A rental firm hires out picking stations to warehouses for their busy seasons. It needs a floor-mounted six-axis robot arm with a suction tool, which takes small goods from totes, turns them before a scanner and sets them down. Hirers' staff change every season. Arms get run into things, pushed by hand, trucked between sites and stored unplugged. The firm's mechanics must get an arm working again on site. An arm must not drop when power fails.

The firm keeps its own stands and cabinets. A cabinet supplies six AC servo drives, 24 V, and air at 5 to 6 bar.

The maker is a mid-sized machinery builder with machining, grinding, sheet-metal, welding, moulding and printing shops. It buys from foundries, forges, gear cutters, heat treaters, rubber moulders and drive suppliers.

| Need | Target or limit |
|---|---|
| Payload at tool flange | 6 kg |
| Reach, base axis to wrist centre | 1400 mm |
| Swing of the base | at least ±150° |
| Turn of the tool | at least ±300° |
| Speed | three main axes 120°/s, wrist axes 300°/s |
| Duty | one full-speed move every 2 s, two shifts |
| Goods on the supplied tool | to 0.3 kg at full speed, flat spot 40 mm across |
| Sideways push on the tool's rigid end | 200 N, no damage |
| Protection | IP54 |
| Mass without stand | at most 180 kg |
| Stand | top 320 mm square, four M16 on a 236 mm square; connections may overhang one side by 150 mm |
| Tool flange | ISO 9409-1-40-4-M6 |
| Position kept while unplugged | 12 months |
| Volume | 500 a year |
| Factory cost, without cabinet | €15,000 |

**Design reasoning**

**What the shoulder has to hold**

The hardest case is the arm stretched out level with 6 kg on the flange. I set the shoulder axis (J2) 150 mm ahead of the base axis and 420 mm up, with 615 mm to the elbow. The forearm axis lies 130 mm above the elbow, and the wrist centre is 625 mm along it. Reach is 150 + 615 + √(625² + 130²) = 1403 mm.

My mass estimates are 17 kg for the upper arm, 18 for the elbow, 11 for the forearm and 3 for wrist and tool. J2 then holds 9.81 × (17 × 0.22 + 18 × 0.63 + 11 × 1.07 + 3 × 1.32 + 6 × 1.35) = 382 N m. A 1.5 kW motor of 4.8 N m through 140:1 at 80% gives 538. Reaching 160°/s in 0.3 s adds 62 kg m² × 9.3 rad/s² = 577 N m, so the peak is 960 of the 1500 allowed.

I could move the J3 motor and reducer down to the shoulder and drive the elbow by a parallel bar. That takes 8.3 kg off the elbow, or 50 N m off J2. It adds a bar and its bearings, and the bar limits how far the elbow folds. J2 has the torque to spare, so J3's drive sits on its own axis. J3 needs about 117 N m with the forearm level; its reducer is rated 167.

J1 carries no weight in its direction of turning. About 70 kg m² at 8.1 rad/s² asks 570 N m, against a peak of 1200. It uses the same motor as J2.

These three axes get bought cycloidal reducers with their main bearings built in. J2's takes 2.5 times its 600 N m rating for a moment, which suits arms that get run into things.

**Where the arm passes the motor**

The cables should rise through the middle of J1, so its motor stands 81 mm behind the axis and drives a hollow gear. It reaches 475 mm above the stand, higher than the J2 axis. An upper arm in the centre plane, held in a fork, would strike it when leaning back. So I hang the arm on one side, with J2's motor on the other. The arm's inner face is 62 mm from the centre plane and the motor's side 55, which leaves 7 mm. The price is a twist in the upper arm of 38 kg × 9.81 × 0.097 m = 36 N m.

Base and turret are ductile iron, where weight costs hardly any torque. Upper arm, elbow housing, neck, forearm and wrist housing are A356-T6; iron with the same walls would weigh 2.6 times as much. All are sand castings. Dies for links this large would have to be paid for by 500 arms a year, and the cost aim doesn't allow that. Sand asks for 1.5° of draft, 3 mm of stock on machined faces and openings for the cores. The upper arm has an open channel with zigzag ribs, closed by a 2 mm sheet cover, so the harness can be laid in from the side.

**A wrist that is cheap to drive**

One choice is to put all three wrist motors at the elbow and run concentric shafts forward. That keeps cables out of the forearm, but needs nested tubes and several gear pairs. I put only J4's motor there. J5's and J6's lie across the forearm, 225 and 137.5 mm behind the wrist, and drive by 5 mm pitch belts under the side covers. These belts cost little and a mechanic can reach them.

Strain-wave units turn the wrist: 50:1, 80:1 and 50:1. With the hand bent square, payload and tool ask about 9 N m of J4 and J5, which give 22 and 34. J6 turns through a mitre pair on the J5 axis, so its motor must also move whenever J5 does; the controller handles that.

The J4 unit alone would carry the forearm's tilting. A ball bearing 46 mm ahead of the unit's own shares it: an estimated 276 N m at J3's peak puts 6 kN on it, of 11.5 static. The wrist is held on both sides, by the J5 unit and a ball bearing.

**Lines through turning joints**

Eight lines pass a 32 mm tube in J1. They lie in two loose turns in the base, which gives each at least 1.15 m to twist in: 170°/1.15 m = 148° a metre, where the cable allows 180. Four leads pass J4 and are coiled inside the neck, 1.18 m each, so 210° gives 178° a metre. That is nearly all the cable allows, so their life must be tested; J4's range must shrink if they fail. It is the price of motors in the forearm, and the wrist harness is changed as a whole.

A vacuum hose fixed to the turning tool would wrap its 28 mm boss at a radius of 14 + 3 = 17 mm; the 6 mm hose needs 30. So the hose ends on a brass collar, held still by a steel stay, while the tool's journal turns in it between two O-rings. Nothing winds up over J6's ±360°. Two hose coils beside the forearm serve J4 and J5.

The cup is 30 mm, to fit a 40 mm flat spot, and holds 24 N. At 0.4 kg that is 60 m/s², twice the 30 I allow for gravity and motion. Goods turned sideways before the scanner hang by friction, about 0.5: at 0.3 kg that is 24 × 0.5 / 0.3 = 40 m/s². To keep the same reserve, the controller holds their moves within 20, gravity included, which takes longer ramps. An 8 mm sprung plunger takes up uneven heights. Its stem is 7075-T6: 200 N at 231 mm from the thread gives about 240 MPa, close to the yield of 6061.

**Crashes, moves and storage**

J1 to J3 end on polyurethane buffers. A buffer on a lug of the casting would pass a full-speed crash into the casting. I put each on a waisted steel post in a bored socket; the post bears the stalled motor but bends before the casting breaks. J2's post takes 16 kN from motor and weight; it yields at 18 if tempered to 900 MPa, but at 15 with the usual 750, so the order must name the temper. A mechanic then changes a post. The wrist axes have only the controller's limits, so an overrun of J4 would overtwist its leads. That stays open until J4 gets a hard stop, which isn't in the model yet.

Every motor has a brake. Whether they keep the arm up isn't shown: J2's must hold 382 / 140 = 2.7 N m and J3's 117 / 120 = 1, and their order must name the torque. Trucking without a transport lock is to be tried. Two lithium cells keep the encoders' turn counts, and each is changed from outside under its own cap while the other holds. At 0.2 mA, 2.4 Ah lasts 12,000 h, or 500 days. Each joint has a pair of notches for a zeroing gauge. Three M12 threads take eyebolts for hoisting, and the main reducers and the mitre pair have grease inlets and outlets outside.

For the cost aim, J1 and J2 share a motor, J4 and J5 share another, and the J3 motor has the same 19 mm shaft as J2's, so one input pinion serves both. One side cover fits left and right.

Assembly goes upward. The J1 reducer and cable tube go into the base, then the hollow gear, and the turret is bolted down from above. J2's drive and the upper arm follow. The elbow is built on a bench and hung on; then come the neck and the forearm with its wrist. The harness goes in before the covers close, and the suction tool comes last.

**Check**

- Payload: met on torque with the load's centre at the flange face: J2 holds 382 of 538 N m, J3 117 of 167 and J4 about 9 of 22. A load that reaches further out is to be tested. Reach: met, 1403 mm.
- Base swing: met, ±170°. Tool turn: met, ±360°.
- Speed: met; the slowest main axis does 140°/s and the slowest wrist axis 375°/s, with J2's motor at 3730 of its 5000 rpm and J5's at 5000 of 6000.
- Duty: to be tested. I estimate 530 N m RMS on J2 for a full-reach move every 1.5 s. Every 2 s it is √(382² + 0.3 × 577²) = 496 of 538, under a tenth to spare on guessed masses, so the motor's heat must be measured. At two shifts the reducer's estimated 13,500 h last 840 days.
- Goods: 0.4 kg in a straight pull and 0.3 kg sideways with the longer ramps, by the sums above, to be tested. Sideways, goods over 60 mm deep tip off the 30 mm cup before they slide, as 24 N × 15 mm holds only 12 N at 30 mm; these must be tried too. So must the cup's pull at 5 bar, the cabinet's least. Heavier goods need another tool; this cup uses little of the 6 kg.
- Push: the stem holds, at 240 of about 500 MPa. With the hand bent square, 200 N × 0.368 m = 74 N m exceeds J4's 56 peak and, with the hand's own weight, J5's 74. With that weight, J4 may give way from about 140 N. Whether the two do so unharmed is to be tested. Both units are ordered to bear 74 N m and the hand's 4 (the 9 above less the payload's 6 × 9.81 × 0.095 = 5.6, rounded up), so 78 N m, for a moment.
- IP54: to be tested. The valve box's corners are open and let the ejector's air out, so the ejector itself is ordered to IP54 or better. J1's and J2's motors stand uncovered, so their order must name IP54 too. The base's floor plate is bedded in sealant, as its four screws can't press a gasket all round. The other housings have gaskets or seals. The upper arm's cable channel is open at both ends, and may stay so: it holds only an earth lug and sheathed lines, which hang free at both joints anyway.
- Mass: to be weighed; my budget is 160 kg.
- Stand: met for the foot, 286 mm square with its holes on 236. Straight plugs would reach 101 mm past the stand's edge; the cabinet's cables couldn't turn down in the 49 mm left, as a power cable of about 17 mm needs some 4 × 17 = 68 mm to bend. That would miss the overhang, so two plugs with angled cable clamps come with each arm, for the cabinet's cables. Their rings end 67 mm past the edge, which leaves 83 for the clamps; these are turned outward, clear of the cell caps. Their fit is to be tested. Tool flange: met in its diameters and threads. Its recess is 6.5 mm deep, as 4 mm would be too shallow for a longer spigot. The locating pin is pressed into the tool adapter; in the flange it would have to be drawn for every tool that brings its own.
- Unplugged storage: 500 days on one cell by the sum, to be tested. The cells' line is spliced to the encoders' cores behind the signal socket, on the arm's side; joined in the cabinet's plug, it would be cut off whenever the arm is unplugged. A changed encoder lead takes a new splice.
- Volume: to be tested in production; sand castings, laser-cut sheet and turned parts suit 500 a year.
- Cost: not costed; quotes must be summed against the €15,000 before release. Sand castings, belts, bought reducers and the shared motors, pinion and covers serve it.

**What must be tried before the first hire**

The sealing, the push on the hand, the storage on one cell, the brakes and J2's heat hold up the release until they are tested. The angled plugs, the life of J4's leads, trucking without a transport lock, the cup's pull at 5 bar, the ramps for goods held sideways, and sideways goods over 60 mm deep, must be tried before the first hire.

design.py (build123d, millimetres) builds the pieces and their assembly, and ends with product, the parts list, where each made piece names the folder of its shop programs. Its other words: bodies: what moves as one, the first standing still; joins: how the copies of a body hold; joints: a tree, each at 0 in the pose drawn; stops: copies that meet at the end of a range; couples: gears, screws, belts and cables; springs: their two ends; cables: drawn only; order: each copy with the way it comes from, and how far; show: about six seconds of the product at work; stands: false if it is held, hung or bolted down; mounted: what a wall, door or bench holds; yearly: how many are made in a year; spec: the ratings, loads, sizes and flows of such a product; drives: what moves each axis; tools: tool points with their payload. Part 1 of 5:

FILE: design.py
"""Six-axis industrial arm, 6 kg payload, 1400 mm reach, with a suction tool for picking.

Every link has X forward along it, Y to the robot's left (the motor side) and Z up.
"""
import functools
import math
from bisect import bisect
from itertools import accumulate
from typing import NamedTuple

from build123d import *


# ---------------------------------------------------------------- axes
SHOULDER_X, SHOULDER_Z = 150, 420  # J2, from the middle of the foot
ARM = 615  # J2 to J3
ELBOW_Z = 130  # J3 to the forearm's axis
FOREARM = 625  # J3 to the wrist centre, along the forearm
WRIST = 95  # wrist centre to the tool flange
HEADING, LEAN, DROOP = 203, 17, 17
BASE_FRONT = 270  # heading at which J1 is zero

# ---------------------------------------------------------------- shop standards
STOCK = 3  # on cast faces that are machined
DRAFT = 1.5
LEAD_IN = 0.5  # chamfer of bores and spigots
EDGE_BREAK = 0.3  # milled off the open edges of the large castings and the arm cover; smaller covers, the neck and the J4 cap are tumbled
RING_LEAD = (0.9, 2.5)  # 20 degrees, as ISO 3601-2 asks, on bores that an O-ring enters: radial, long
PLAY = 0.03  # off a spigot that slides into its bore
WIDE_PLAY = 0.08  # the same, over 100 across
TIGHT, WIDE_TIGHT = 0.01, 0.024  # on a journal that a bearing is pressed onto: of steel, and the wide one of the aluminium neck
KEY_TIGHT = 0.02  # off a keyseat's width: P9
GRIND = 0.15  # a side, on hardened faces that are ground
DRILL_POINT = 140
PITCH = {3: 0.5, 4: 0.7, 5: 0.8, 6: 1, 8: 1.25, 10: 1.5, 12: 1.75}  # ISO 261 coarse
CLEAR = {3: 3.4, 4: 4.5, 5: 5.5, 6: 6.6, 8: 9, 10: 11}  # ISO 273 medium
HEAD = {3: (5.5, 2.5), 4: (7, 3), 5: (8.5, 4), 6: (10, 5), 8: (13, 6), 10: (16, 8)}  # ISO 4762: head, key
BUTTON_KEY = {3: 2, 4: 2.5, 5: 3}  # ISO 7380
SINK = {3: 6.5, 4: 8, 5: 9.5, 6: 11, 8: 14.5, 10: 17.5}  # counterbores
DOWEL, DOWEL_LENGTH = 6, 12  # ISO 2338
DOWEL_TRAVEL = 0.5  # each way in its slot
WRIST_DOWEL, WRIST_DOWEL_LENGTH = 4, 10  # clocks a link on its strain wave unit
CORD, GLAND_DEPTH, GLAND_WIDTH = 2, 1.5, 3  # O-rings and their grooves: squeezed 25%
GASKET, GASKET_GAP = 1, 0.8  # flat gaskets, free and under their covers: squeezed 20%
FLOAT = 0.4  # end play, which takes up the tolerances of a stack
# Screws are grade 12.9 (button heads 10.9) and go in with medium thread locker, which also seals the open threads and those of the vacuum path.
# The bare faces between links, carriers, strain wave units, trunnion and clamp plates take a film of flange sealant; the base floor is bedded in it all round
G18, G18_PITCH = 9.73, 0.907  # ISO 228 G1/8


def up(z, x=0, y=0):
    return Plane((x, y, z), (1, 0, 0), (0, 0, 1))


def down(z, x=0, y=0):
    return Plane((x, y, z), (1, 0, 0), (0, 0, -1))


def left(y, x=0, z=0):
    return Plane((x, y, z), (1, 0, 0), (0, 1, 0))


def right(y, x=0, z=0):
    return Plane((x, y, z), (1, 0, 0), (0, -1, 0))


def front(x, y=0, z=0):
    return Plane((x, y, z), (0, 1, 0), (1, 0, 0))


def back(x, y=0, z=0):
    return Plane((x, y, z), (0, 1, 0), (-1, 0, 0))


def polar(radius, angle, x=0, y=0):
    return x + radius * math.cos(math.radians(angle)), y + radius * math.sin(math.radians(angle))


def bolt_circle(circle, count, start=0):
    return [polar(circle / 2, start + 360 * k / count) for k in range(count)]


def corners(width, height, x=0, y=0):
    return [(x + i * width / 2, y + j * height / 2) for i, j in ((1, -1), (1, 1), (-1, 1), (-1, -1))]


def rounded_box(width, height, radius, x=0, y=0):
    """The four corner circles of a rounded rectangle."""
    return [(*spot, radius) for spot in corners(width - 2 * radius, height - 2 * radius, x, y)]


def flipped(spots):
    """The same spots, seen from the mating face."""
    return [(x, -y) for x, y in spots]


class Holes(NamedTuple):
    """A pattern of holes. The plane's z points out of the metal; a seat is sunk down to the plane from `above`."""
    plane: Plane
    spots: list
    d: float
    depth: float
    kind: str = "through"  # or blind, tapped, tapped through, reamed, reamed through
    seat: float = 0
    above: float = 0
    fine: float = 0  # pitch, where it isn't the coarse one
    angle: float = DRILL_POINT

    @property
    def pitch(self):
        return self.fine or PITCH[self.d]

    @property
    def drill(self):
        return round(self.d - (self.pitch - 0.01 if "tapped" in self.kind else 0.2 * ("reamed" in self.kind)), 1)

    @property
    def drilled(self):
        return self.depth + (2.5 * self.pitch if self.kind == "tapped" else 1.5 * (self.kind == "reamed"))

    @property
    def point(self):
        return self.drill / 2 / math.tan(math.radians(self.angle / 2))

    def places(self, lift=0):
        return [self.plane.location * Pos(x, y, lift) for x, y in self.spots]


class Bore(NamedTuple):
    """Steps of (diameter, depth below the plane), widest first. Those in `fits` are H7 and have a lead-in; an O-ring enters the `sealed` one."""
    plane: Plane
    steps: list
    fits: tuple = ()
    sealed: float = 0


class Notch(NamedTuple):
    """A zero mark: a slot in the plane, which runs along `angle` from `root` out past `rim`.
    Each joint has one on either link. With the axis at zero the two stand in line, and a gauge with two teeth drops into both."""
    plane: Plane
    angle: float
    root: float
    rim: float
    depth: float = 6
    width: float = 4

    @property
    def ends(self):
        return [polar(radius, self.angle) for radius in (self.rim + self.width, self.root + self.width / 2)]


class DowelSlot(NamedTuple):
    """The slot for a dowel that stands in the mating part. It runs toward the joint's axis, the plane's origin: the pilot alone centres, and the dowel only clocks."""
    plane: Plane
    spots: list
    dowel: float = DOWEL
    depth: float = DOWEL_LENGTH / 2 + 1

    @property
    def width(self):
        return self.dowel + PLAY

    @property
    def ends(self):
        (x, y), = self.spots
        return [polar(way * DOWEL_TRAVEL, math.degrees(math.atan2(y, x)), x, y) for way in (1, -1)]


class Post(NamedTuple):
    """A stop post: its length, the diameters of its foot and its waist, the depth of its socket, the boss round that, and its screw's length."""
    length: float
    foot: float
    waist: float
    socket: float
    boss: float
    screw_length: int

    @property
    def shoulder(self):
        return self.length - BUFFER_LENGTH

    @property
    def profile(self):
        bore, foot, waist, (collar, thick) = CLEAR[POST_SCREW] / 2, (self.foot - PLAY) / 2, self.waist / 2, POST_COLLAR
        step, under = self.socket + POST_STEP, self.shoulder - thick
        return [(bore, 0), (foot, 0, -LEAD_IN), (foot, step), (waist, step, POST_ROOT), (waist, under - collar / 2 + waist), (collar / 2, under), (collar / 2, self.shoulder),
                (BUFFER_SEAT / 2, self.shoulder), (BUFFER_SEAT / 2, self.length, -LEAD_IN), (bore, self.length)]

    def seat(self, plane, kind="tapped"):
        """Its socket, and the thread in the socket's floor."""
        return Bore(plane, [(self.foot, self.socket)], (self.foot,)), Holes(plane.offset(-self.socket), [(0, 0)], POST_SCREW, 16, kind)


class Lead(NamedTuple):
    """A lead to a wrist motor: its diameter, its angle in the bundle, and the radius and turns of its coil in the neck."""
    d: float
    angle: float
    radius: float
    turns: float

    @property
    def bundled(self):
        return polar((LEADS - self.d) / 2, self.angle)

    @property
    def bushed(self):
        return polar(0.95 * self.radius, self.angle + COIL_IN + 360 * self.turns + COIL_OUT)


class Shell(NamedTuple):
    """A size of MIL-DTL-38999 III connector: its thread, its rear, its square flange and the pitch of its screws."""
    size: int
    thread: float
    rear: float
    flange: float
    pitch: float


class Servo(NamedTuple):
    """AC servo motor with brake and absolute encoder. Flange on z = 0, shaft up, plugs toward +y."""
    side: float
    length: float
    flange: float
    circle: float
    screw: int
    pilot: float
    pilot_height: float
    shaft: float
    shaft_length: float
    key: float
    end_screw: int
    plug: float

    @property
    def spots(self):
        return bolt_circle(self.circle, 4, 45)

    @property
    def shoulder(self):
        return 4.5 if self.shaft > 11 else 3.5

    @property
    def seams(self):
        """z of the flange's back, and of the ends of stator, brake and encoder."""
        return -self.flange, -round(0.6 * self.length), -round(0.84 * self.length), -self.length

    @property
    def plugs(self):
        """Where the power plug and the encoder plug stand; their cables leave toward the flange."""
        return [left(self.side / 2, way * round(0.75 * self.plug), -round(share * self.length)).location for way, share in ((1, 0.5), (-1, 0.92))]

    @property
    def outlet(self):
        return (0, -35, 22) if self.plug > 11 else (0, -12, 6)

    def end_thread(self, plane=Plane.XY):
        return Holes(plane.offset(self.shaft_length), [(0, 0)], self.end_screw, 3 * self.end_screw, "tapped")


class Cycloid(NamedTuple):
    """Two-stage cycloidal reducer with its main bearings. The carrier's face is z = 0; the rest are depths below it."""
    carrier: float
    core: float
    length: float
    body: float
    case_top: float
    flange: float
    flange_top: float
    flange_bottom: float
    case_circle: float
    case_screw: int
    bolt_circle: float
    bolt: int
    bolt_angles: tuple
    dowel_angle: float
    crank_angles: tuple
    sun_teeth: int
    crank_teeth: int
    shift: float
    pins: int

    @property
    def case_spots(self):
        return bolt_circle(self.case_circle, 12, 15)

    @property
    def bolt_spots(self):
        return [polar(self.bolt_circle / 2, a) for a in self.bolt_angles]

    @property
    def dowel_spot(self):
        return [polar(self.bolt_circle / 2, self.dowel_angle)]

    @property
    def case_dowel_spot(self):
        return [(self.case_circle / 2, 0)]

    @property
    def carrier_dowel(self):
        return Holes(up(0), self.dowel_spot, DOWEL, DOWEL_LENGTH / 2, "reamed")

    @property
    def case_dowel(self):
        return Holes(down(-self.flange_bottom), self.case_dowel_spot, DOWEL, DOWEL_LENGTH / 2, "reamed")

    @property
    def bolt_seat(self):
        return self.length - self.bolt - 1

    @property
    def crank_radius(self):
        return CRANK_MODULE * (self.sun_teeth + self.crank_teeth) / 2

    @property
    def crank_spots(self):
        return [polar(self.crank_radius, a) for a in self.crank_angles]

    @property
    def case_threads(self):
        return Holes(down(-self.flange_bottom), self.case_spots, self.case_screw, self.flange_bottom - self.flange_top, "tapped through")

    @property
    def bolt_holes(self):
        return Holes(down(-self.bolt_seat), flipped(self.bolt_spots), CLEAR[self.bolt], self.bolt_seat, seat=SINK[self.bolt], above=self.length - self.bolt_seat)


class StrainWave(NamedTuple):
    """Closed strain-wave unit with a crossed roller bearing. It seats on z = 0, and its output looks up."""
    flange: float
    flange_z: tuple
    circle: float
    count: int
    screw: int
    body: float
    body_z: tuple
    output: float
    output_z: float
    output_spots: list
    output_screw: int
    ratio: int
    neck: float
    start: float
    dowel_spot: tuple

    @property
    def spots(self):
        return bolt_circle(self.circle, self.count, self.start)

    @property
    def holes(self):
        return Holes(up(self.flange_z[1]), self.spots, CLEAR[self.screw], self.flange_z[1] - self.flange_z[0])

    @property
    def output_threads(self):
        return Holes(up(self.output_z), self.output_spots, self.output_screw, 11, "tapped")

    @property
    def output_dowel(self):
        return Holes(up(self.output_z), [self.dowel_spot], WRIST_DOWEL, WRIST_DOWEL_LENGTH / 2, "reamed")


# ---------------------------------------------------------------- bought drives
SERVO_110 = Servo(110, 180, 12, 130, 8, 95, 4, 19, 35, 6, 5, 24)  # J1, J2: 1.5 kW, 4.8 N m
SERVO_80 = Servo(80, 130, 8, 90, 6, 70, 3, 19, 35, 6, 5, 11)  # J3: 750 W, 2.4 N m
SERVO_60 = Servo(60, 116, 7, 70, 4, 50, 3, 11, 25, 4, 4, 11)  # J4, J5: 200 W, 0.64 N m
SERVO_40 = Servo(40, 100, 5, 46, 3, 30, 3, 8, 25, 2, 3, 11)  # J6: 100 W, 0.32 N m
FLUTES, FLUTE, FLUTE_PITCH, FLUTE_END = 6, 4, 9, 8  # between the cooling ribs on three sides of the large motors
KEYWAY = {6: 2.8, 4: 1.8, 2: 1.0}  # DIN 6885: depth in the hub, by width
CRANK_MODULE, CRANK_Z, CRANK_WIDTH, BACKLASH = 1.5, -13, 10, 0.1  # first stage of the cycloidal reducers
# The cranks of a reducer are locked in one phase, so the teeth of sun and crank together are a multiple of their number.
# Each carrier has the same group of bolts between every two cranks, so that their clamp force lies on the axis.
J1_GEAR = Cycloid(164, 162, 67, 176, 14, 208, 31, 47, 192, 8, 144, 10, (88, 108, 208, 228, 328, 348), 0, (38, 158, 278), 37, 32, 0.4, 60)
J2_GEAR = Cycloid(156, 132, 70, 150, 16, 183, 18, 40, 166, 8, 110, 10, (65, 90, 115, 245, 270, 295), 47, (0, 180), 12, 42, 0.4, 40)
J3_GEAR = Cycloid(120, 108, 54, 126, 15, 150, 16, 33, 138, 6, 88, 8, (65, 90, 115, 245, 270, 295), 47, (0, 180), 12, 30, 0.4, 48)
J4_GEAR = StrainWave(90, (0, 8), 84, 12, 3, 74, (-25.5, 15), 62, 19, bolt_circle(46, 8), 4, 50, 34, 0, polar(23, 22.5))  # size 20, hollow
J5_GEAR = StrainWave(92, (-7, 0), 82, 8, 4, 72, (-16, 23), 56, 26, bolt_circle(38, 6, 30), 5, 80, 24, 22.5, (19, 0))  # size 20
J6_GEAR = StrainWave(74, (0, 6), 67, 8, 3, 60, (-6, 28), 50, 31, bolt_circle(40, 8, 22.5), 3, 50, 12, 22.5, (-18, 0))  # size 17
J4_BORE, J4_INPUT, J4_INPUT_Z, J4_INPUT_SPOTS = 21, J4_GEAR.neck, -31.5, bolt_circle(27.5, 6)  # hollow input shaft
J4_INPUT_THREADS = Holes(down(J4_INPUT_Z), J4_INPUT_SPOTS, 3, 8, "tapped")
J5_SHAFT, J5_SHAFT_Z = SERVO_60._replace(shaft_length=15.5), -13.5  # the input shaft is like the motor's, but shorter
GAP, RING_Z = 0.1, 6  # between the running parts of a bought unit; from a pilot's shoulder to its O-ring
PLUG_SEAL, PINION_SEAL = (14, 10.2, 1), (9, 5.2, 1)  # under heads that close a grease room: outside, inside, thickness
SEAL = (30, 47, 7)  # DIN 3760, on the J2 and J3 pinions
SUMP_SEAL = (42, 55, 7)  # DIN 3760, on the cable tube under the J1 reducer
GEAR_BEARING = (50, 65, 7)  # 6810, under and over the centre gear; the upper one stands above the fill and is sealed
NECK_BEARING = (65, 85, 10)  # 6813, in the J4 cap
FORK_BEARING = (40, 52, 7)  # 6808, in the right cheek
SHAFT_BEARING = (10, 22, 6)  # 6900, on the mitre shaft
SHAFT_SEAL = (12, 22, 7)  # DIN 3760, on a hardened land between those two: it keeps the wrist's grease from the J6 belt

# ---------------------------------------------------------------- stop posts
# Each post stands in a socket, which takes its bending; the screw only keeps it there. The waist is the weak link: it bears the stalled drive,
# but in a run in at full speed it bends, at half or less of what the socket bears, and the post is changed. Waists, sockets and screws
#        lever to   drive and   waist    waist   socket's mouth       socket   run in
#        the waist  weight      yields   bends   then bears           gives
#   J1   50 mm      7.8 kN      11 kN    18 kN   235 MPa, of 320      34 kN    240 J
#   J2   38         16          18       29      95, of 165           80       190
#   J3   58         5           6.2      9.7     92, of 165           19       46
J1_POST, J2_POST, J3_POST = Post(108, 24, 19, 40, 44, 120), Post(124, 36, 20, 66, 68, 140), Post(124, 28, 16.5, 46, 48, 140)
POST_SCREW, POST_STEP, POST_ROOT = 8, 3, 2  # the foot ends a step over the socket's mouth, and the waist leaves it with a radius
POST_COLLAR = (23, 2)  # under the buffer: diameter, thickness
BUFFER, BUFFER_SEAT, BUFFER_BORE, BUFFER_LENGTH = 40, 20, 19.5, 30
POST_WASHER = (24, 8.4, 2)  # ISO 7093; it lies 8 under the buffer's skin


def grease_port(plane, seat=20, above=4):
    return Holes(plane, [(0, 0)], 10, 10, "tapped", seat, above, 1)


# ---------------------------------------------------------------- base
FOOT, FOOT_THICK, FOOT_CORNER, FOOT_PITCH = 286, 25, 26, 236
BASE_TOP, BASE_WALL = 198, 14
BASE_FLARE = [(138, FOOT_THICK - 1), (128, 30, 12), (112, 150, 400), (110, BASE_TOP + STOCK)]  # radius, height
BOX_WIDTH, BOX_FACE, BOX_TOP = 180, 195, 140  # connector box at the back
PLATE_Z, PLATE_SIZE, PLATE_THICK = 70, (152, 112), 3
PLATE_WINDOW = rounded_box(124, 84, 10)
PLATE_SCREWS = [*((x, z) for x in (-69, -23, 23, 69) for z in (-49, 49)), (-69, 0), (69, 0)]
STOP_RADIUS, STOP_BOSS_TOP = 154, 170  # J1 stop post: the upper arm swings past it even at J2's forward limit
BASE_POST = J1_POST.seat(up(STOP_BOSS_TOP, 0, STOP_RADIUS), "tapped through")
FOOT_HOLES = Holes(up(FOOT_THICK - 2), corners(FOOT_PITCH, FOOT_PITCH), 18, FOOT_THICK - 2, seat=30, above=3)  # for M16
FOOT_DOWELS = Holes(down(0), corners(264, 140), 8, FOOT_THICK, "reamed through")  # locate the robot on its stand
BASE_BORE = Bore(up(BASE_TOP), [(J1_GEAR.body, 22)], (J1_GEAR.body,), J1_GEAR.body)
SUMP_Z, SUMP_THICK, SUMP_HOLE = 166, 12, 46  # a floor under the reducer holds its grease
SUMP_BORE = Bore(up(SUMP_Z), [(SUMP_SEAL[1], SUMP_SEAL[2] + 0.5), (SUMP_HOLE, SUMP_THICK + 1)], (SUMP_SEAL[1],))
SUMP_DRAIN = grease_port(left(94, -48, SUMP_Z + 5), 18, 12)  # the old grease leaves here
SUMP_DRAIN_WAY = Holes(SUMP_DRAIN.plane, [(0, 0)], 9, 30)
BASE_THREADS = Holes(up(BASE_TOP), J1_GEAR.case_spots, J1_GEAR.case_screw, 17, "tapped")
BASE_DOWEL = DowelSlot(up(BASE_TOP), J1_GEAR.case_dowel_spot)
BOX_THREADS = Holes(left(BOX_FACE, 0, PLATE_Z), PLATE_SCREWS, 5, 10, "tapped")
FLOOR, FLOOR_THICK, FLOOR_Z = 248, 2, 6  # closes the base from below
FLOOR_BORE = Bore(down(0), [(FLOOR + 2, FLOOR_Z)])
FLOOR_THREADS = Holes(down(FLOOR_Z), bolt_circle(237, 4, 45), 4, 9.5, "tapped")
BASE_EARTH = Holes(up(BOX_TOP - 2), [(55, 145)], 6, 11, "tapped", 16, 3)  # bare seat for the plant's earth wire
BASE_PORT = grease_port(right(-114, 0, 100), 36, 9)._replace(depth=14, kind="tapped through")  # plugged; the closed base is tried for leaks through it
BASE_NOTCH = Notch(up(BASE_TOP), 218, 105, 111, 14, 8)  # the zero mark of J1 on the base

# ---------------------------------------------------------------- turret
DRUM, DRUM_BOTTOM, DECK, SKIRT, SKIRT_TOP = 230, 200, 295, 212, 234
CARRIER_Z = BASE_TOP + J1_GEAR.flange_bottom
GEAR_ROOM, GEAR_ROOM_TOP = 124, 274
WHEEL_MODULE, WHEEL_TEETH, J1_PINION_TEETH = 2, 57, 24
J1_MOTOR_X = -WHEEL_MODULE * (WHEEL_TEETH + J1_PINION_TEETH) / 2
MOTOR_TO_CARRIER = 68  # on J2 and J3
J2_FACE, EAR_BACK = 12, -2  # y of the carrier's seat and of the ear's rim
EAR_FRONT = J2_FACE + MOTOR_TO_CARRIER
EAR_PROFILE = [(0, EAR_BACK - STOCK), (90, EAR_BACK - STOCK), (91, 0), (90, 36, 30), (76, EAR_FRONT + STOCK), (0, EAR_FRONT + STOCK)]  # radius, y
TURRET_WEB = [(56, 266, 24), (90, 266, 26), (193, 299, 24), (146, 360, 24), (101, 372, 24), (57, 355, 24)]  # x, z, radius; its shoulders are the J2 stops
TURRET_WEB_THICK = 54
MOTOR_PAD = [(-98, 252, 10), (-32, 252, 10), (-27, DECK + STOCK - 4, 5), (-134, DECK + STOCK - 4, 5), (-130, 275, 9)]
J1_LUG = [(112, 211, 5), (175, 221, 5), (175, 247, 5), (112, 272, 5)]  # meets the stop post
J1_LUG_PLAN = [(100, -19.5), (140, -6, 30), (185, -2), (185, 2), (140, 6, 30), (100, 19.5)]
TUBE, TUBE_BORE = 41, 32
GEAR_BEARING_Z = (208, 275)
TURRET_BORE = Bore(down(DRUM_BOTTOM), [(SKIRT, SKIRT_TOP - DRUM_BOTTOM), (J1_GEAR.carrier, CARRIER_Z - DRUM_BOTTOM)], (J1_GEAR.carrier,), J1_GEAR.carrier)
DECK_BORE = Bore(down(GEAR_ROOM_TOP), [(GEAR_BEARING[1], GEAR_BEARING_Z[1] + GEAR_BEARING[2] + FLOAT - GEAR_ROOM_TOP), (60, 9.5), (TUBE, DECK + STOCK - GEAR_ROOM_TOP)], (GEAR_BEARING[1], TUBE), TUBE)
J1_MOTOR_BORE = Bore(up(DECK, J1_MOTOR_X), [(SERVO_110.pilot, 5), (56, 45.5)], (SERVO_110.pilot,))
J1_MOTOR_GLAND = SERVO_110.pilot + 11  # outside of the O-ring's groove under the motor
J1_BOLT_Z, EAR_SINK = 279, 24  # the last bolt's seat is sunk past the ear, by a long and so a thick tool
J1_BOLTS = Holes(up(J1_BOLT_Z), J1_GEAR.bolt_spots, CLEAR[J1_GEAR.bolt], J1_BOLT_Z - CARRIER_Z, seat=SINK[J1_GEAR.bolt], above=20)  # reached from above, with the robot on its stand
J1_EAR_BOLT = J1_BOLTS._replace(spots=J1_BOLTS.spots[-1:], seat=EAR_SINK)
J1_CARRIER_THREADS = Holes(up(0), J1_GEAR.bolt_spots, J1_GEAR.bolt, 24, "tapped")
J1_DOWEL = DowelSlot(down(CARRIER_Z), flipped(J1_GEAR.dowel_spot))
J1_MOTOR_THREADS = Holes(up(DECK, J1_MOTOR_X), SERVO_110.spots, SERVO_110.screw, 14.5, "tapped")
EAR_BORE = Bore(right(EAR_BACK, SHOULDER_X, SHOULDER_Z), [(J2_GEAR.carrier, J2_FACE - EAR_BACK)], (J2_GEAR.carrier,), J2_GEAR.carrier)
PINION_WAY = 36
J2_MOTOR_BORE = Bore(left(EAR_FRONT, SHOULDER_X, SHOULDER_Z), [(SERVO_110.pilot, 5), (SEAL[1], 13), (PINION_WAY, MOTOR_TO_CARRIER + 1)], (SERVO_110.pilot, SEAL[1]))
J2_BOLTS = Holes(right(J2_FACE, SHOULDER_X, SHOULDER_Z), flipped(J2_GEAR.bolt_spots), J2_GEAR.bolt, 23.5, "tapped")
J2_DOWEL = DowelSlot(J2_BOLTS.plane, flipped(J2_GEAR.dowel_spot))
J2_MOTOR_THREADS = Holes(left(EAR_FRONT, SHOULDER_X, SHOULDER_Z), SERVO_110.spots, SERVO_110.screw, 16, "tapped")
# Grease goes into each reducer on the motor's side, and comes out behind it
# J1's vent lies at the top of the pinion's room, 6.5 over the wheel and over the gear room's roof, so that the air leaves and every tooth lies in the fill.
# It is filled with NLGI 00 until that shows at the vent; 35 cm3 are then let out at the sump, as room for the warm grease
PORT_SEAT = 16
J1_INLET, J1_VENT = grease_port(left(DRUM / 2 - 5, 18, 252), PORT_SEAT, 6), grease_port(back(-136, 0, 282), PORT_SEAT)
J1_GREASE_WAYS = [Holes(port.plane, port.spots, 9, length) for port, length in ((J1_INLET, 54), (J1_VENT, 29))]
J2_PORT_ANGLE, J2_PORT_Y, J2_PORT_RADIUS, J2_WAY_RADIUS = -30, 42, 85, 50  # in the ear's rim; a cross hole leads on to the front crank
J2_PORT = grease_port(Plane(Pos(SHOULDER_X, J2_PORT_Y, SHOULDER_Z) * Rot(0, -J2_PORT_ANGLE, 0) * front(J2_PORT_RADIUS).location), PORT_SEAT, 6)
J2_GREASE_WAYS = [Holes(J2_PORT.plane, [(0, 0)], 8, J2_PORT_RADIUS - J2_WAY_RADIUS + 5, "blind"),
                  Holes(J2_BOLTS.plane, [polar(J2_WAY_RADIUS, J2_PORT_ANGLE)], 7, J2_PORT_Y - J2_FACE, "blind")]
# Three eyebolts DIN 580 M12 hoist the robot, folded to J2 = -30 and J3 = 60; they are taken out on the stand
EYE_THREADS = [Holes(up(z), spots, 12, 23, "tapped", 31, 11) for z, spots in ((281, [(-42, -89), (-42, 89)]), (501, [(SHOULDER_X, 49)]))]
TURRET_NOTCHES = [Notch(down(DRUM_BOTTOM), BASE_FRONT - BASE_NOTCH.angle, 109, 116, 8, BASE_NOTCH.width), Notch(EAR_BORE.plane, 0, 86, 92)]
CLIP_POST = Holes(up(284), [(25, -80)], 5, 10, "tapped", 14, 5)
CLIP_POST_LENGTH = 40

# ---------------------------------------------------------------- J1 gears and cable tube
WHEEL_Z, SUN_Z = (257, 271), (222, 242)
WHEEL_TIP, SUN_TIP = WHEEL_MODULE * (WHEEL_TEETH + 2), CRANK_MODULE * (J1_GEAR.sun_teeth + 2 + 2 * J1_GEAR.shift)
GEAR_ENDS = (GEAR_BEARING_Z[0], GEAR_BEARING_Z[1] + GEAR_BEARING[2])
GEAR_BORE, GEAR_WAIST, GEAR_COLLAR, WHEEL_BORE, WHEEL_PRESS = TUBE + 1, 52.5, (57, WHEEL_Z[0] - 3), 53, 0.04  # the collar (diameter, from z) stands clear of the hob
# The lower bearing comes in the reducer, under the crank gears, where no anvil reaches it. It carries 45 N, of 6.1 kN, so its journal is a slip fit; the upper bearing is pressed on.
GEAR_JOURNALS = (GEAR_BEARING[0] - PLAY / 2, GEAR_BEARING[0] + TIGHT)
WHEEL_KEY, WHEEL_KEY_SUNK = (4, 12), 2.5  # DIN 6885 A
WHEEL_KEY_BED = front(WHEEL_BORE / 2 - WHEEL_KEY_SUNK, 0, sum(WHEEL_Z) / 2)


def centre_gear_profile(stock=0):
    (slip, journal), seat, waist, bore = (d / 2 + stock for d in GEAR_JOURNALS), (WHEEL_BORE + WHEEL_PRESS) / 2 + stock, GEAR_WAIST / 2, GEAR_BORE / 2
    low, high, (collar, collar_z) = GEAR_BEARING_Z[0] + GEAR_BEARING[2], GEAR_BEARING_Z[1], GEAR_COLLAR
    return [(bore, GEAR_ENDS[0]), (slip, GEAR_ENDS[0], -LEAD_IN - stock), (slip, low), (waist, low), (waist, SUN_Z[0]), (SUN_TIP / 2, SUN_Z[0]), (SUN_TIP / 2, SUN_Z[1]),
            (waist, SUN_Z[1]), (waist, collar_z), (collar / 2, collar_z), (collar / 2, WHEEL_Z[0]), (seat, WHEEL_Z[0]), (seat, high, -0.3 - stock),
            (journal, high), (journal, GEAR_ENDS[1], -LEAD_IN - stock), (bore, GEAR_ENDS[1])]


def wheel_profile(stock=0):
    bore = WHEEL_BORE / 2 - stock
    return [(bore, WHEEL_Z[0], -LEAD_IN - stock), (WHEEL_TIP / 2, WHEEL_Z[0]), (WHEEL_TIP / 2, WHEEL_Z[1]), (bore, WHEEL_Z[1], -LEAD_IN - stock)]


TUBE_COLLAR = CARRIER_Z - J1_GEAR.length
TUBE_ENDS, TUBE_FLANGE, TUBE_FLANGE_THICK = (SUMP_Z - SUMP_THICK - 4, DECK + 7), 62, 5  # the flange is screwed under the reducer's carrier
PACKING, PACKING_SEAT, PACKING_Z = 35.5, 34, (270, 282)  # rubber, drawn at its free size: it grips and seals the cables
TUBE_PROFILE = [(TUBE_BORE / 2 + 2.5, TUBE_ENDS[0]), (SUMP_SEAL[0] / 2 - 1, TUBE_ENDS[0]), (SUMP_SEAL[0] / 2, TUBE_ENDS[0] + 3), (SUMP_SEAL[0] / 2, TUBE_COLLAR - TUBE_FLANGE_THICK),
                (TUBE_FLANGE / 2, TUBE_COLLAR - TUBE_FLANGE_THICK, -LEAD_IN), (TUBE_FLANGE / 2, TUBE_COLLAR), ((TUBE - PLAY) / 2, TUBE_COLLAR), ((TUBE - PLAY) / 2, TUBE_ENDS[1] - 3),
                (TUBE / 2 - 1, TUBE_ENDS[1]), (PACKING_SEAT / 2, TUBE_ENDS[1], -1), (PACKING_SEAT / 2, PACKING_Z[0]), (TUBE_BORE / 2, PACKING_Z[0], -LEAD_IN), (TUBE_BORE / 2, TUBE_ENDS[0] + 16)]
TUBE_HOLES = Holes(down(TUBE_COLLAR - TUBE_FLANGE_THICK), bolt_circle(52, 4), CLEAR[4], TUBE_FLANGE_THICK)
TUBE_THREADS = Holes(down(-J1_GEAR.length), TUBE_HOLES.spots, 4, 9, "tapped")
TUBE_RING = 290
TUBE_GROOVE = (TUBE_RING - GLAND_WIDTH / 2, GLAND_WIDTH, TUBE - 2 * GLAND_DEPTH)  # from z, width, root
# x, y, diameter: power and signal of J1, J2 and the trunks; air; the upper arm's earth
TUBE_CABLES = [(-7, 8.5, 9), (-12.4, -1.1, 6), (9.7, 5.5, 9), (3, 12, 6), (5, -8.9, 11), (-6.5, -8.5, 10), (12.4, -2.8, 6), (0, 0, 3.5)]

# ---------------------------------------------------------------- input pinions: z from the motor's shoulder
SOCKET_DEPTH = SERVO_110.shaft_length - SERVO_110.shoulder + 4
CHIP_ROOM = (SOCKET_DEPTH - 4, 4, 25.5)  # where the keyway runs out: from z, width, diameter
PINION_LENGTH, PINION_NECK, PINION_FACE = 79.5, 15, 16
PINION_TIP = CRANK_MODULE * (J2_GEAR.sun_teeth + 2 + 2 * J2_GEAR.shift)
J1_PINION_LENGTH, J1_PINION_FACE, J1_PINION_HUB = 31, 15, 36
J1_PINION_TIP = WHEEL_MODULE * (J1_PINION_TEETH + 2)


def pinion_profile(stock=0):
    sleeve, bore, screw = SEAL[0] / 2 + stock, SERVO_110.shaft / 2 - stock, CLEAR[SERVO_110.end_screw] / 2
    return [(bore, 0, -LEAD_IN - stock), (sleeve, 0, -LEAD_IN - stock), (sleeve, SOCKET_DEPTH + 3), (PINION_NECK / 2, SOCKET_DEPTH + 12), (PINION_NECK / 2, PINION_LENGTH - PINION_FACE - 4),
            (PINION_TIP / 2, PINION_LENGTH - PINION_FACE), (PINION_TIP / 2, PINION_LENGTH, -LEAD_IN), (screw, PINION_LENGTH), (screw, SOCKET_DEPTH), (bore, SOCKET_DEPTH)]


def j1_pinion_profile(stock=0):
    bore, teeth = SERVO_110.shaft / 2 - stock, J1_PINION_LENGTH - J1_PINION_FACE
    return [(bore, 0, -LEAD_IN - stock), (J1_PINION_HUB / 2, 0, -LEAD_IN), (J1_PINION_HUB / 2, teeth), (J1_PINION_TIP / 2, teeth), (J1_PINION_TIP / 2, J1_PINION_LENGTH, -LEAD_IN), (bore, J1_PINION_LENGTH)]


# ---------------------------------------------------------------- upper arm: +z is its rear edge
ARM_INSIDE, ARM_PARTING, ARM_LAND = -62, -76, -128  # y of its inner face, its parting and its cover
ARM_HUBS = (95, 80)
ARM_ROWS = [  # x, front edge, rear edge, outer face
    (-ARM_HUBS[0], -ARM_HUBS[0], ARM_HUBS[0], 90), (4, -ARM_HUBS[0], ARM_HUBS[0], 96), (45, -92, 84, 112), (90, -82, 73, 128), (140, -70, 63, 132), (220, -60, 48, 132),
    (340, -53, 45, 132), (450, -51, 45, 132), (510, -55, 53, 131), (565, -71, 71, 114), (ARM - 4, -ARM_HUBS[1], ARM_HUBS[1], 98), (ARM + ARM_HUBS[1], -ARM_HUBS[1], ARM_HUBS[1], 95)]
CHANNEL_Z, CHANNEL_WIDTH, CHANNEL_FLOOR = -4, 66, -101  # the harness lies in it
RIBS_X, RIB, RIB_BAYS = (148, 500), 7, 7
COVER_X, COVER_THICK = (120, 500), 2
J3_FACE = -18  # y of the J3 carrier's seat
ARM_FACES = (J2_FACE - J2_GEAR.flange_bottom, J3_FACE - J3_GEAR.flange_bottom)
ARM_BORES = [Bore(left(y, x), [(gear.body, gear.length - gear.flange_bottom + 2)], (gear.body,), gear.body) for y, x, gear in zip(ARM_FACES, (0, ARM), (J2_GEAR, J3_GEAR))]
ARM_SCREWS = [Holes(right(y, x), gear.case_spots, CLEAR[gear.case_screw], face - y, seat=SINK[gear.case_screw], above=y - ARM_LAND + 2)
              for y, face, x, gear in zip((-76, -80), ARM_FACES, (0, ARM), (J2_GEAR, J3_GEAR))]
ARM_DOWELS = [DowelSlot(each.plane, gear.case_dowel_spot) for each, gear in zip(ARM_BORES, (J2_GEAR, J3_GEAR))]
ARM_STOPS = [(0, 115, 16, J2_POST), (ARM, 102, 167, J3_POST)]  # the joint's x, and the post's radius and angle about it
ARM_POSTS = [post.seat(left(y, *polar(radius, angle, x))) for y, (x, radius, angle, post) in zip(ARM_FACES, ARM_STOPS)]
COVER_BOSS, POST_SCREW_BOSS = 16, 24  # in the channel
ARM_NOTCHES = [Notch(each.plane, angle, gear.flange / 2 - 3.5, gear.flange / 2 + 1) for each, angle, gear in zip(ARM_BORES, (90, 270), (J2_GEAR, J3_GEAR))]
ARM_COVER_THREADS = Holes(right(ARM_LAND), [(x, CHANNEL_Z + side * 35) for x in (135, 252, 368, 485) for side in (-1, 1)], 4, 9, "tapped")
ARM_CLIPS = Holes(right(CHANNEL_FLOOR), [(x, CHANNEL_Z - 19) for x in (55, ARM - 100)], 5, 11, "tapped")
ARM_EARTH = Holes(right(CHANNEL_FLOOR + 1), [(144, 13)], 5, 12, "tapped", 12, 2)  # bare seat for the earth wire
ARM_PORTS = Holes(right(-88), [(x, z) for x in (-22, ARM + 22) for z in (-28, 28)], 10, 13, "tapped through", 20, 12, 1)  # the old grease leaves by the lower one of each pair

# ---------------------------------------------------------------- elbow
ELBOW_SIDE, ELBOW_FRONT, ELBOW_TOP, ELBOW_BOTTOM = 55, 120, 222, 84
ELBOW_OUTLINE = [(ELBOW_FRONT - 12, ELBOW_BOTTOM + 12, 12), (ELBOW_FRONT - 12, ELBOW_TOP - 12, 12), (-52, ELBOW_TOP - 22, 22), (-72, 150, 22), (-66, ELBOW_BOTTOM + 14, 14)]
ELBOW_ROOM = [(108, 94, 4), (108, 212, 4), (-52, 200, 16), (-72, 150, 16), (-66, 98, 8)]
ELBOW_WALL_X = 112  # inside of the front wall
ELBOW_WINDOW = [(88, 112, 10), (88, 192, 10), (-48, 192, 10), (-62, 150, 10), (-56, 112, 10)]
ELBOW_COVER = [(*c[:2], c[2] + 11) for c in ELBOW_WINDOW]
LOBE, LOBE_SIDES = 78, (-30, J3_FACE + MOTOR_TO_CARRIER)
LOBE_OUTLINE = [(0, 0, LOBE), (98, 102, 12), (-28, 102, 12), (-64, 70, -14)]
J3_LUGS = [[(112, -15, 6), (84, 42, 6), (68, 2, 6)], [(-63, 85, 10), (-40, 80, 10)]]  # meet the buffer, with the forearm down and up
STOP_RELIEF = Bore(right(-ELBOW_SIDE, *polar(ARM_STOPS[1][1], 137)), [(J3_POST.boss + 2, 5)])  # the stop post's boss passes over this corner while the buffer gives and the waist bends
NOSE, NOSE_X = 53, 140
SADDLES_X, SADDLE_TOP = (-22, 16, 54, 92), 236  # ribs that carry the valve box; it is screwed to the outer two
ELBOW_BORE = Bore(right(LOBE_SIDES[0]), [(J3_GEAR.carrier, J3_FACE - LOBE_SIDES[0])], (J3_GEAR.carrier,), J3_GEAR.carrier)
ELBOW_NOTCH = Notch(ELBOW_BORE.plane, 180, 70, LOBE)
J3_MOTOR_BORE = Bore(left(LOBE_SIDES[1]), [(SERVO_80.pilot, 5), (SEAL[1], 13), (PINION_WAY, MOTOR_TO_CARRIER + 1)], (SERVO_80.pilot, SEAL[1]))
NOSE_BORE = Bore(front(NOSE_X, 0, ELBOW_Z), [(J4_GEAR.body, NOSE_X - ELBOW_WALL_X + 1)], (J4_GEAR.body,))
J3_BOLTS = Holes(right(J3_FACE), flipped(J3_GEAR.bolt_spots), J3_GEAR.bolt, 17, "tapped")
J3_DOWEL = DowelSlot(J3_BOLTS.plane, flipped(J3_GEAR.dowel_spot))
J3_MOTOR_THREADS = Holes(left(LOBE_SIDES[1]), SERVO_80.spots, SERVO_80.screw, 16, "tapped through")
J3_LEAD_HOLES = Holes(left(LOBE_SIDES[1]), [(-8, -48), (8, -48)], 12, 16)
J3_PORT = grease_port(front(LOBE - 1, -10, 10), PORT_SEAT, 14)
J3_GREASE_WAY = Holes(J3_PORT.plane, [(0, 0)], 7, 65)
HOOD, HOOD_LENGTH, HOOD_WALL, HOOD_EAR = 122, 138, 4.5, 6  # J3 motor cover
HOOD_SPOTS = bolt_circle(134, 4, 45)
HOOD_THREADS = Holes(left(LOBE_SIDES[1]), HOOD_SPOTS, 4, 10, "tapped")
HOOD_HOLES = Holes(up(HOOD_EAR), HOOD_SPOTS, CLEAR[4], HOOD_EAR)
NOSE_THREADS = Holes(front(NOSE_X, 0, ELBOW_Z), J4_GEAR.spots, J4_GEAR.screw, 11, "tapped")
CAP_THREADS = Holes(NOSE_THREADS.plane, bolt_circle(96, 12, 15), 3, 11, "tapped")
ELBOW_COVER_THREADS = Holes(right(-ELBOW_SIDE), [*((x, z) for x in (-46, 21, 88) for z in (96.5, 207.5)), (-77.5, 150), (103.5, 152)], 4, 9, "tapped")
SADDLE_THREADS = Holes(up(SADDLE_TOP), [(x, y) for x in (SADDLES_X[0], SADDLES_X[-1]) for y in (-20, 20)], 5, 12, "tapped")
RISER_HOLE = Holes(up(ELBOW_TOP - 2), [(-44, -20)], 16, 8, seat=20, above=3)  # air and lead to the valve box
RISER_BUSH, RISER_WALL, RISER_CABLES = 17.3, 4, [(0, -3, 6), (0, 3.5, 4)]  # x, y, diameter

# ---------------------------------------------------------------- belts and pulleys: HTD 5M, 9 wide
BELT_PITCH, BELT_WIDTH, BELT_BACK, BELT_LAND, GROOVE, GROOVE_DEPTH = 5, 9, 1.2, 0.57, 3.2, 2.2
BELT_TOOTH = [(0.55, 1.95), (1.1, 1.55), (1.45, 0.8), (1.5, 0)]  # half a tooth: along the belt, below the land
J4_TEETH, WRIST_TEETH = 28, 20
J4_BELT, J5_BELT, J6_BELT = 245, 550, 375
J4_CENTRES, J5_CENTRES, J6_CENTRES = [(length - BELT_PITCH * teeth) / 2 for length, teeth in ((J4_BELT, J4_TEETH), (J5_BELT, WRIST_TEETH), (J6_BELT, WRIST_TEETH))]
PULLEY_LENGTH, PULLEY_FACE, PULLEY_FLANGE = 22, 11, 1.5
BELT_Z = PULLEY_LENGTH - PULLEY_FACE / 2
SHORT_PULLEY_LENGTH = PULLEY_FACE + PULLEY_FLANGE  # on the J5 unit: it has no hub


def pulley_radius(teeth):
    return teeth * BELT_PITCH / (2 * math.pi) - BELT_LAND


def pulley_profile(teeth, bore, length=PULLEY_LENGTH):
    tip, teeth_z, flange_z = pulley_radius(teeth), length - PULLEY_FACE, length - SHORT_PULLEY_LENGTH
    hub = [(bore / 2 + 5, 0, -LEAD_IN), (bore / 2 + 5, flange_z)] if flange_z else []
    return [(bore / 2, 0, -LEAD_IN), *hub, (tip + 3, flange_z), (tip + 3, teeth_z), (tip, teeth_z), (tip, length), (bore / 2, length)]


J4_MOTOR_X, J4_MOTOR_Z = 81, ELBOW_Z + J4_CENTRES
J4_BELT_X = J4_MOTOR_X + SERVO_60.shoulder + BELT_Z
HOLLOW_PULLEY_LENGTH = NOSE_X + J4_INPUT_Z - J4_BELT_X + PULLEY_FACE / 2
HOLLOW_PULLEY_RECESS, HOLLOW_PULLEY_WEB = 34.5, 5  # one turned recess takes all six heads, with the room of DIN 974; the web under them
HOLLOW_PULLEY_PROFILE = [(J4_INPUT / 2 + PLAY / 2, -3, -LEAD_IN), (19.3, -3), (19.3, HOLLOW_PULLEY_LENGTH - PULLEY_FACE), (pulley_radius(J4_TEETH), HOLLOW_PULLEY_LENGTH - PULLEY_FACE),
                         (pulley_radius(J4_TEETH), HOLLOW_PULLEY_LENGTH), (HOLLOW_PULLEY_RECESS / 2, HOLLOW_PULLEY_LENGTH), (HOLLOW_PULLEY_RECESS / 2, HOLLOW_PULLEY_WEB),
                         (J4_BORE / 2, HOLLOW_PULLEY_WEB), (J4_BORE / 2, 0), (J4_INPUT / 2 + PLAY / 2, 0)]
HOLLOW_PULLEY_HOLES = Holes(up(HOLLOW_PULLEY_WEB), J4_INPUT_SPOTS, CLEAR[3], HOLLOW_PULLEY_WEB)
# The J4 motor's bridge slides on two pads inside the front wall. They are milled from behind in the nose's set-up, so both pulleys have one datum:
# they lie in line within 0.2, and 0.03 over a pad's 36 is 0.05 degrees, of the 0.25 that the belt allows.
MOUNT_SEAT_X, MOUNT_PITCH, MOUNT_RISE, MOUNT_PAD = ELBOW_WALL_X - 2, (72, 18), 12, 13
MOUNT, MOUNT_FLOOR, MOUNT_GAP = (84, 59, MOUNT_SEAT_X - J4_MOTOR_X), 7, 60
MOUNT_BORE = Bore(down(0), [(SERVO_60.pilot, MOUNT_FLOOR)], (SERVO_60.pilot,))
MOUNT_MOTOR_THREADS = Holes(down(0), SERVO_60.spots, SERVO_60.screw, MOUNT_FLOOR, "tapped through")
MOUNT_THREADS = Holes(up(MOUNT[2]), corners(*MOUNT_PITCH, 0, MOUNT_RISE), 5, 12, "tapped")
MOUNT_LEGS = [(way * MOUNT_PITCH[0] / 2, J4_MOTOR_Z + MOUNT_RISE) for way in (1, -1)]  # y and z between each leg's screws
MOUNT_TRAVEL, MOUNT_SLOT, CUTTER_WAY = (-4, 1), 6.5, 17  # the screws stand in slots: let down, the belt slips over the hollow pulley. The cutter enters by each slot's middle
MOUNT_SLOT_ENDS = [(0, way * MOUNT_PITCH[1] / 2 + travel) for way, travel in zip((-1, 1), MOUNT_TRAVEL)]
CLAMP_X, CLAMP_THICK, CLAMP_END, CLAMP_BELLY = ELBOW_FRONT - 3, 4, 8.5, 12  # a plate under each pair of heads covers the slot; its radii

CLAMP_PLATE = [(0, -MOUNT_PITCH[1] / 2, CLAMP_END), (0, 0, CLAMP_BELLY), (0, MOUNT_PITCH[1] / 2, CLAMP_END), (0, 0, CLAMP_BELLY)]
CLAMP_HOLES = [(x, y, CLEAR[MOUNT_THREADS.d]) for x, y, _ in CLAMP_PLATE[::2]]
CLAMP_SEAT = [(0, CLAMP_PLATE[k][1] + MOUNT_TRAVEL[end], CLAMP_PLATE[k][2] + 0.5) for k, end in ((0, 0), (1, 0), (1, 1), (2, 1), (3, 1), (3, 0))]
DRAW_X, DRAW_SPOTS = 91, (-36, 36)  # two screws draw the bridge up from outside, and their torque sets the belt's tension
DRAW_HOLES = Holes(up(SADDLE_TOP - 6), [(DRAW_X, y) for y in DRAW_SPOTS], CLEAR[4], 15, seat=SINK[4], above=6)
DRAW_THREADS = Holes(left(MOUNT[1] / 2), [(y, J4_MOTOR_X - DRAW_X) for y in DRAW_SPOTS], 4, 15, "tapped")

# ---------------------------------------------------------------- J4 cap, neck and liner: z from the J4 unit's seat or output
NECK, NECK_X, JOINT_X = 70, NOSE_X + J4_GEAR.output_z, 315
NECK_LENGTH, NECK_WALL, NECK_BORE, NECK_SPIGOT = JOINT_X - NECK_X, 35, 56, 80
NECK_ROWS = [(82, NECK + 2, NECK + 2, 35), (104, 78, 78, 34), (124, 98, 97, 27), (140, 110, 108, 19), (151, 112.4, 111, 17.5), (NECK_LENGTH + 4 + STOCK, 113.5, 112.5, 17)]  # z, width, height, corner
# A ball bearing in the cap, 46 before the unit's own, shares the forearm's tilting moment: 276 N m at J3's peak puts 6 kN on it, of 11.5 static
CAP, CAP_LENGTH, NECK_BEARING_Z = 108, 62, 31
CAP_SEAM = (47, 3, CAP - 2.4)  # sets off the bearing's ring: from z, width, root
NECK_SHOULDER = NECK_BEARING_Z + NECK_BEARING[2]
CAP_PROFILE = [((J4_GEAR.flange + PLAY) / 2, 0, -LEAD_IN), (CAP / 2, 0, -LEAD_IN), (CAP / 2, CAP_LENGTH, -1.5), (NECK_BEARING[1] / 2, CAP_LENGTH, -LEAD_IN), (NECK_BEARING[1] / 2, 13), ((J4_GEAR.flange + PLAY) / 2, 13)]
CAP_HOLES = Holes(up(26), CAP_THREADS.spots, CLEAR[3], 26, seat=SINK[3], above=CAP_LENGTH - 26)
CAP_NOTCH, NECK_NOTCH = Notch(up(CAP_LENGTH), 90, 46, CAP / 2), Notch(left(NECK / 2), 270, NECK_SHOULDER + 3, NECK_SHOULDER + 9, 2.5)
NECK_HOLES = Holes(up(NECK_WALL), J4_GEAR.output_spots, CLEAR[4], NECK_WALL)
NECK_PIN = Holes(down(0), flipped([J4_GEAR.dowel_spot]), WRIST_DOWEL, WRIST_DOWEL_LENGTH / 2 + 1, "reamed")
JOINT_PITCH, JOINT_SPLAY, JOINT_DOWEL = (80, 82), 10, [(48, 0)]  # the screws' heads lean outward, so that a straight driver passes the elbow
JOINT_SPOTS = [(0, way * JOINT_PITCH[1] / 2) for way in (1, -1)]
JOINT_SIDES = [down(NECK_LENGTH, way * JOINT_PITCH[0] / 2).rotated((0, -way * JOINT_SPLAY, 0)) for way in (1, -1)]
NECK_SCREWS = [Holes(side.offset(14), JOINT_SPOTS, CLEAR[8], 15, seat=SINK[8], above=30) for side in JOINT_SIDES]
NECK_DOWEL = Holes(up(NECK_LENGTH), JOINT_DOWEL, DOWEL, DOWEL_LENGTH / 2 + 1, "reamed")
LINER, LINER_BORE, LINER_SEAT, LINER_LENGTH = 19, 16, 22, 73
LINER_COLLAR, LINER_PRESS = (28, 3), 0.08  # the collar (diameter, thickness) is shut in between the neck and the J4 output
LINER_PROFILE = [(LINER_BORE / 2, -LINER_LENGTH, -LEAD_IN), (LINER / 2, -LINER_LENGTH, -LEAD_IN), (LINER / 2, 0), (LINER_COLLAR[0] / 2 - 0.1, 0), (LINER_COLLAR[0] / 2 - 0.1, LINER_COLLAR[1]),
                 ((LINER_SEAT + LINER_PRESS) / 2, LINER_COLLAR[1]), ((LINER_SEAT + LINER_PRESS) / 2, NECK_WALL + 3, -LEAD_IN), (LINER_BORE / 2, NECK_WALL + 3, -1.5)]

# ---------------------------------------------------------------- forearm
FORK_SIDE, FORK_GAP, FORK_SEAT, FORK_ROOT = 56, 40, 47, FOREARM - 92  # y of the cover, the cheek's inside and the drives' seats
FORK_NOSE = FOREARM + 10  # the middle of the cheeks' round ends
FORK_OUTLINE = [(JOINT_X - STOCK, 0, 54), (410, 0, 56), (FORK_NOSE, 0, 53)]  # x, z and half height at the sides
FORK_CROWN = [(0, 3), (20, 2.4), (40, 1.3), (FORK_SIDE + STOCK, -0.3)]  # y, rise
J5_MOTOR_X, J6_MOTOR_X = FOREARM - J5_CENTRES, FOREARM - J6_CENTRES
FORK_ROOM = rounded_box(FORK_ROOT - 8 - 340, 98, 10, (FORK_ROOT - 8 + 340) / 2)
FORK_WINDOWS = [rounded_box(82, 64, 4, J5_MOTOR_X - 7), rounded_box(62, 44, 4, J6_MOTOR_X - 7)]
J5_PLATE, J6_PLATE, MOTOR_PLATE_THICK = (72, 92), (50, 72), 5
J5_PLATE_SPOTS, J6_PLATE_SPOTS = corners(48, 77), corners(30, 57)
J5_BED_Y, J6_BED_Y = 51, FORK_SEAT
PLATE_BEDS = [(left(J5_BED_Y, J5_MOTOR_X), rounded_box(J5_PLATE[0] + 6, J5_PLATE[1] + 1, 7)), (right(-J6_BED_Y, J6_MOTOR_X), rounded_box(J6_PLATE[0] + 6, J6_PLATE[1] + 1, 7))]
PLATE_THREADS = [Holes(bed, spots, 4, abs(bed.origin.Y) - 37, "tapped through") for (bed, _), spots in zip(PLATE_BEDS, (J5_PLATE_SPOTS, J6_PLATE_SPOTS))]
CHEEKS = [(left, 1), (right, -1)]
CHEEK_BORES = [Bore(side(way * FORK_SIDE, FOREARM), [(J5_GEAR.flange + 2, FORK_SIDE - FORK_SEAT), (J5_GEAR.body, FORK_SIDE - FORK_GAP + 1)], (J5_GEAR.body,)) for side, way in CHEEKS]
CHEEK_THREADS = [Holes(side(way * FORK_SEAT, FOREARM), J5_GEAR.spots, J5_GEAR.screw, FORK_SEAT - FORK_GAP, "tapped through") for side, way in CHEEKS]
SIDE_COVER = [(356, -23, 30), (410, 0, 55), (FORK_NOSE, 0, 52), (410, 0, 55), (356, 23, 30)]
SIDE_COVER_DEEP, SIDE_COVER_WALL = 30, 4
SIDE_COVER_SPOTS = [(x, side * z) for x, z in ((338, 26), (447, 43), (563, 42), (FOREARM + 44, 27)) for side in (-1, 1)]
SIDE_COVER_BOSSES = [[(x, y, 7.5), (x - 20, y, 7.5) if x < SIDE_COVER[0][0] else (max(x, 2 * x - FORK_NOSE), 2 * y, 7.5)] for x, y in SIDE_COVER_SPOTS]  # each runs out into the wall
SIDE_COVER_HOLES = Holes(up(12), SIDE_COVER_SPOTS, CLEAR[4], 12, seat=SINK[4], above=SIDE_COVER_DEEP - 12)
SIDE_THREADS = [Holes(side(way * FORK_SIDE), SIDE_COVER_SPOTS, 4, 10, "tapped") for side, way in CHEEKS]
BUSH, BUSH_SEAT, BUSH_X = 59, 56, (325, 335)  # rubber, drawn at its free size: it grips the wrist's leads
# The wrist's leads are torsion-rated PUR robot cable, heat-set into two coils, one inside the other, that lie greased in the neck's bore.
# From the clip in the elbow to the bush each is over 1.18 m long, so J4's 210 degrees are 177 a metre, of the 180 allowed; the coils swell or shrink by 9% at most
J5_POWER, J5_SIGNAL, J6_POWER, J6_SIGNAL = WRIST_LEADS = [Lead(d, 45 + 90 * k, radius, turns) for k, (d, radius, turns) in enumerate(2 * [(5, 22.5, 6.75), (4, 16.5, 9.25)])]
COIL_IN, COIL_OUT = 110, 70  # degrees that a lead takes to wind out from the liner, and to straighten for the bush
JOINT_BORE = Bore(back(JOINT_X), [(NECK_SPIGOT, 6), (BUSH_SEAT, BUSH_X[1] - JOINT_X)], (NECK_SPIGOT, BUSH_SEAT))
JOINT_THREADS = [Holes(Plane(front(NECK_X).location * side.location), JOINT_SPOTS, 8, 18, "tapped", above=1) for side in JOINT_SIDES]
JOINT_PIN = Holes(back(JOINT_X), JOINT_DOWEL, DOWEL, DOWEL_LENGTH / 2, "reamed")
FORK_NOTCH = Notch(up(55, FOREARM, FORK_SEAT - 1), 270, 0, FORK_SEAT - FORK_GAP)
HOSE_PADS_X, HOSE_PAD_TOP = (440, 510), 60
HOSE_CLIPS = Holes(up(HOSE_PAD_TOP), [(x, 7) for x in HOSE_PADS_X], 5, 11, "tapped through")
HOSE_SPLAY = 35  # the clips are turned so that the hose arches between them, clear of the tool at J5's upper limit

# ---------------------------------------------------------------- wrist: x along J6, y along J5
HUB, HUB_SIDE, J6_SEAT = 84, FORK_GAP - 2, 52
J5_FACE, TRUNNION_FACE, WRIST_ROOM, WRIST_WALL = FORK_SEAT - J5_GEAR.output_z, -32, 50, 6
WRIST_BORES = [Bore(left(HUB_SIDE), [(J5_GEAR.body + 2, HUB_SIDE - J5_FACE - 2.5), (J5_GEAR.output, HUB_SIDE - J5_FACE)], (J5_GEAR.output,)),
               Bore(right(-HUB_SIDE), [(J5_GEAR.body, HUB_SIDE + TRUNNION_FACE), (WRIST_ROOM, HUB_SIDE + J5_FACE - WRIST_WALL)], (WRIST_ROOM,)),
               Bore(front(J6_SEAT), [(J6_GEAR.body, 7)], (J6_GEAR.body,))]
WRIST_HOLES = Holes(left(J5_FACE), J5_GEAR.output_spots, CLEAR[J5_GEAR.output_screw], WRIST_WALL)
WRIST_PIN = Holes(left(J5_FACE), [J5_GEAR.dowel_spot], WRIST_DOWEL, WRIST_WALL, "reamed through")
J6_MARK = 90  # between the screws of both flange and unit
WRIST_NOTCHES = [Notch(WRIST_BORES[0].plane, 270, 39, HUB / 2), Notch(WRIST_BORES[2].plane, J6_MARK, 33.5, J6_GEAR.flange / 2)]
TRUNNION_SPOTS = bolt_circle(61, 4, 45)
TRUNNION_THREADS = Holes(right(TRUNNION_FACE), TRUNNION_SPOTS, 4, 10, "tapped")
J6_THREADS = Holes(front(J6_SEAT), J6_GEAR.spots, J6_GEAR.screw, 8, "tapped")
# The mitre pair runs in 50 cm3 of semi-fluid gear grease, NLGI 00, which fills two thirds of its room and flows back to the teeth in every pose.
# With the tool hanging plumb it is pumped in beside the mesh until it runs clean from the outlet, which sets the level; this is done every 3500 h
WRIST_PORT_Y, WRIST_PORT_Z = -6, 37
WRIST_INLET, WRIST_OUTLET = (grease_port(plane, PORT_SEAT, 6)._replace(depth=19, kind="tapped through") for plane in (down(-WRIST_PORT_Z, 10, WRIST_PORT_Y), up(WRIST_PORT_Z, -8, WRIST_PORT_Y)))
MITRE_MODULE, MITRE_TEETH, MITRE_FACE, MITRE_BORE, MITRE_HUB, MITRE_BACK = 1.25, 20, 5.5, 8, 18, 23
MITRE_SET, MITRE_FLAT, FLAT_LENGTH = 19, 3.5, 5
MITRE_THREAD = Holes(front(MITRE_HUB / 2, 0, MITRE_SET), [(0, 0)], 4, MITRE_HUB / 2, "tapped through")
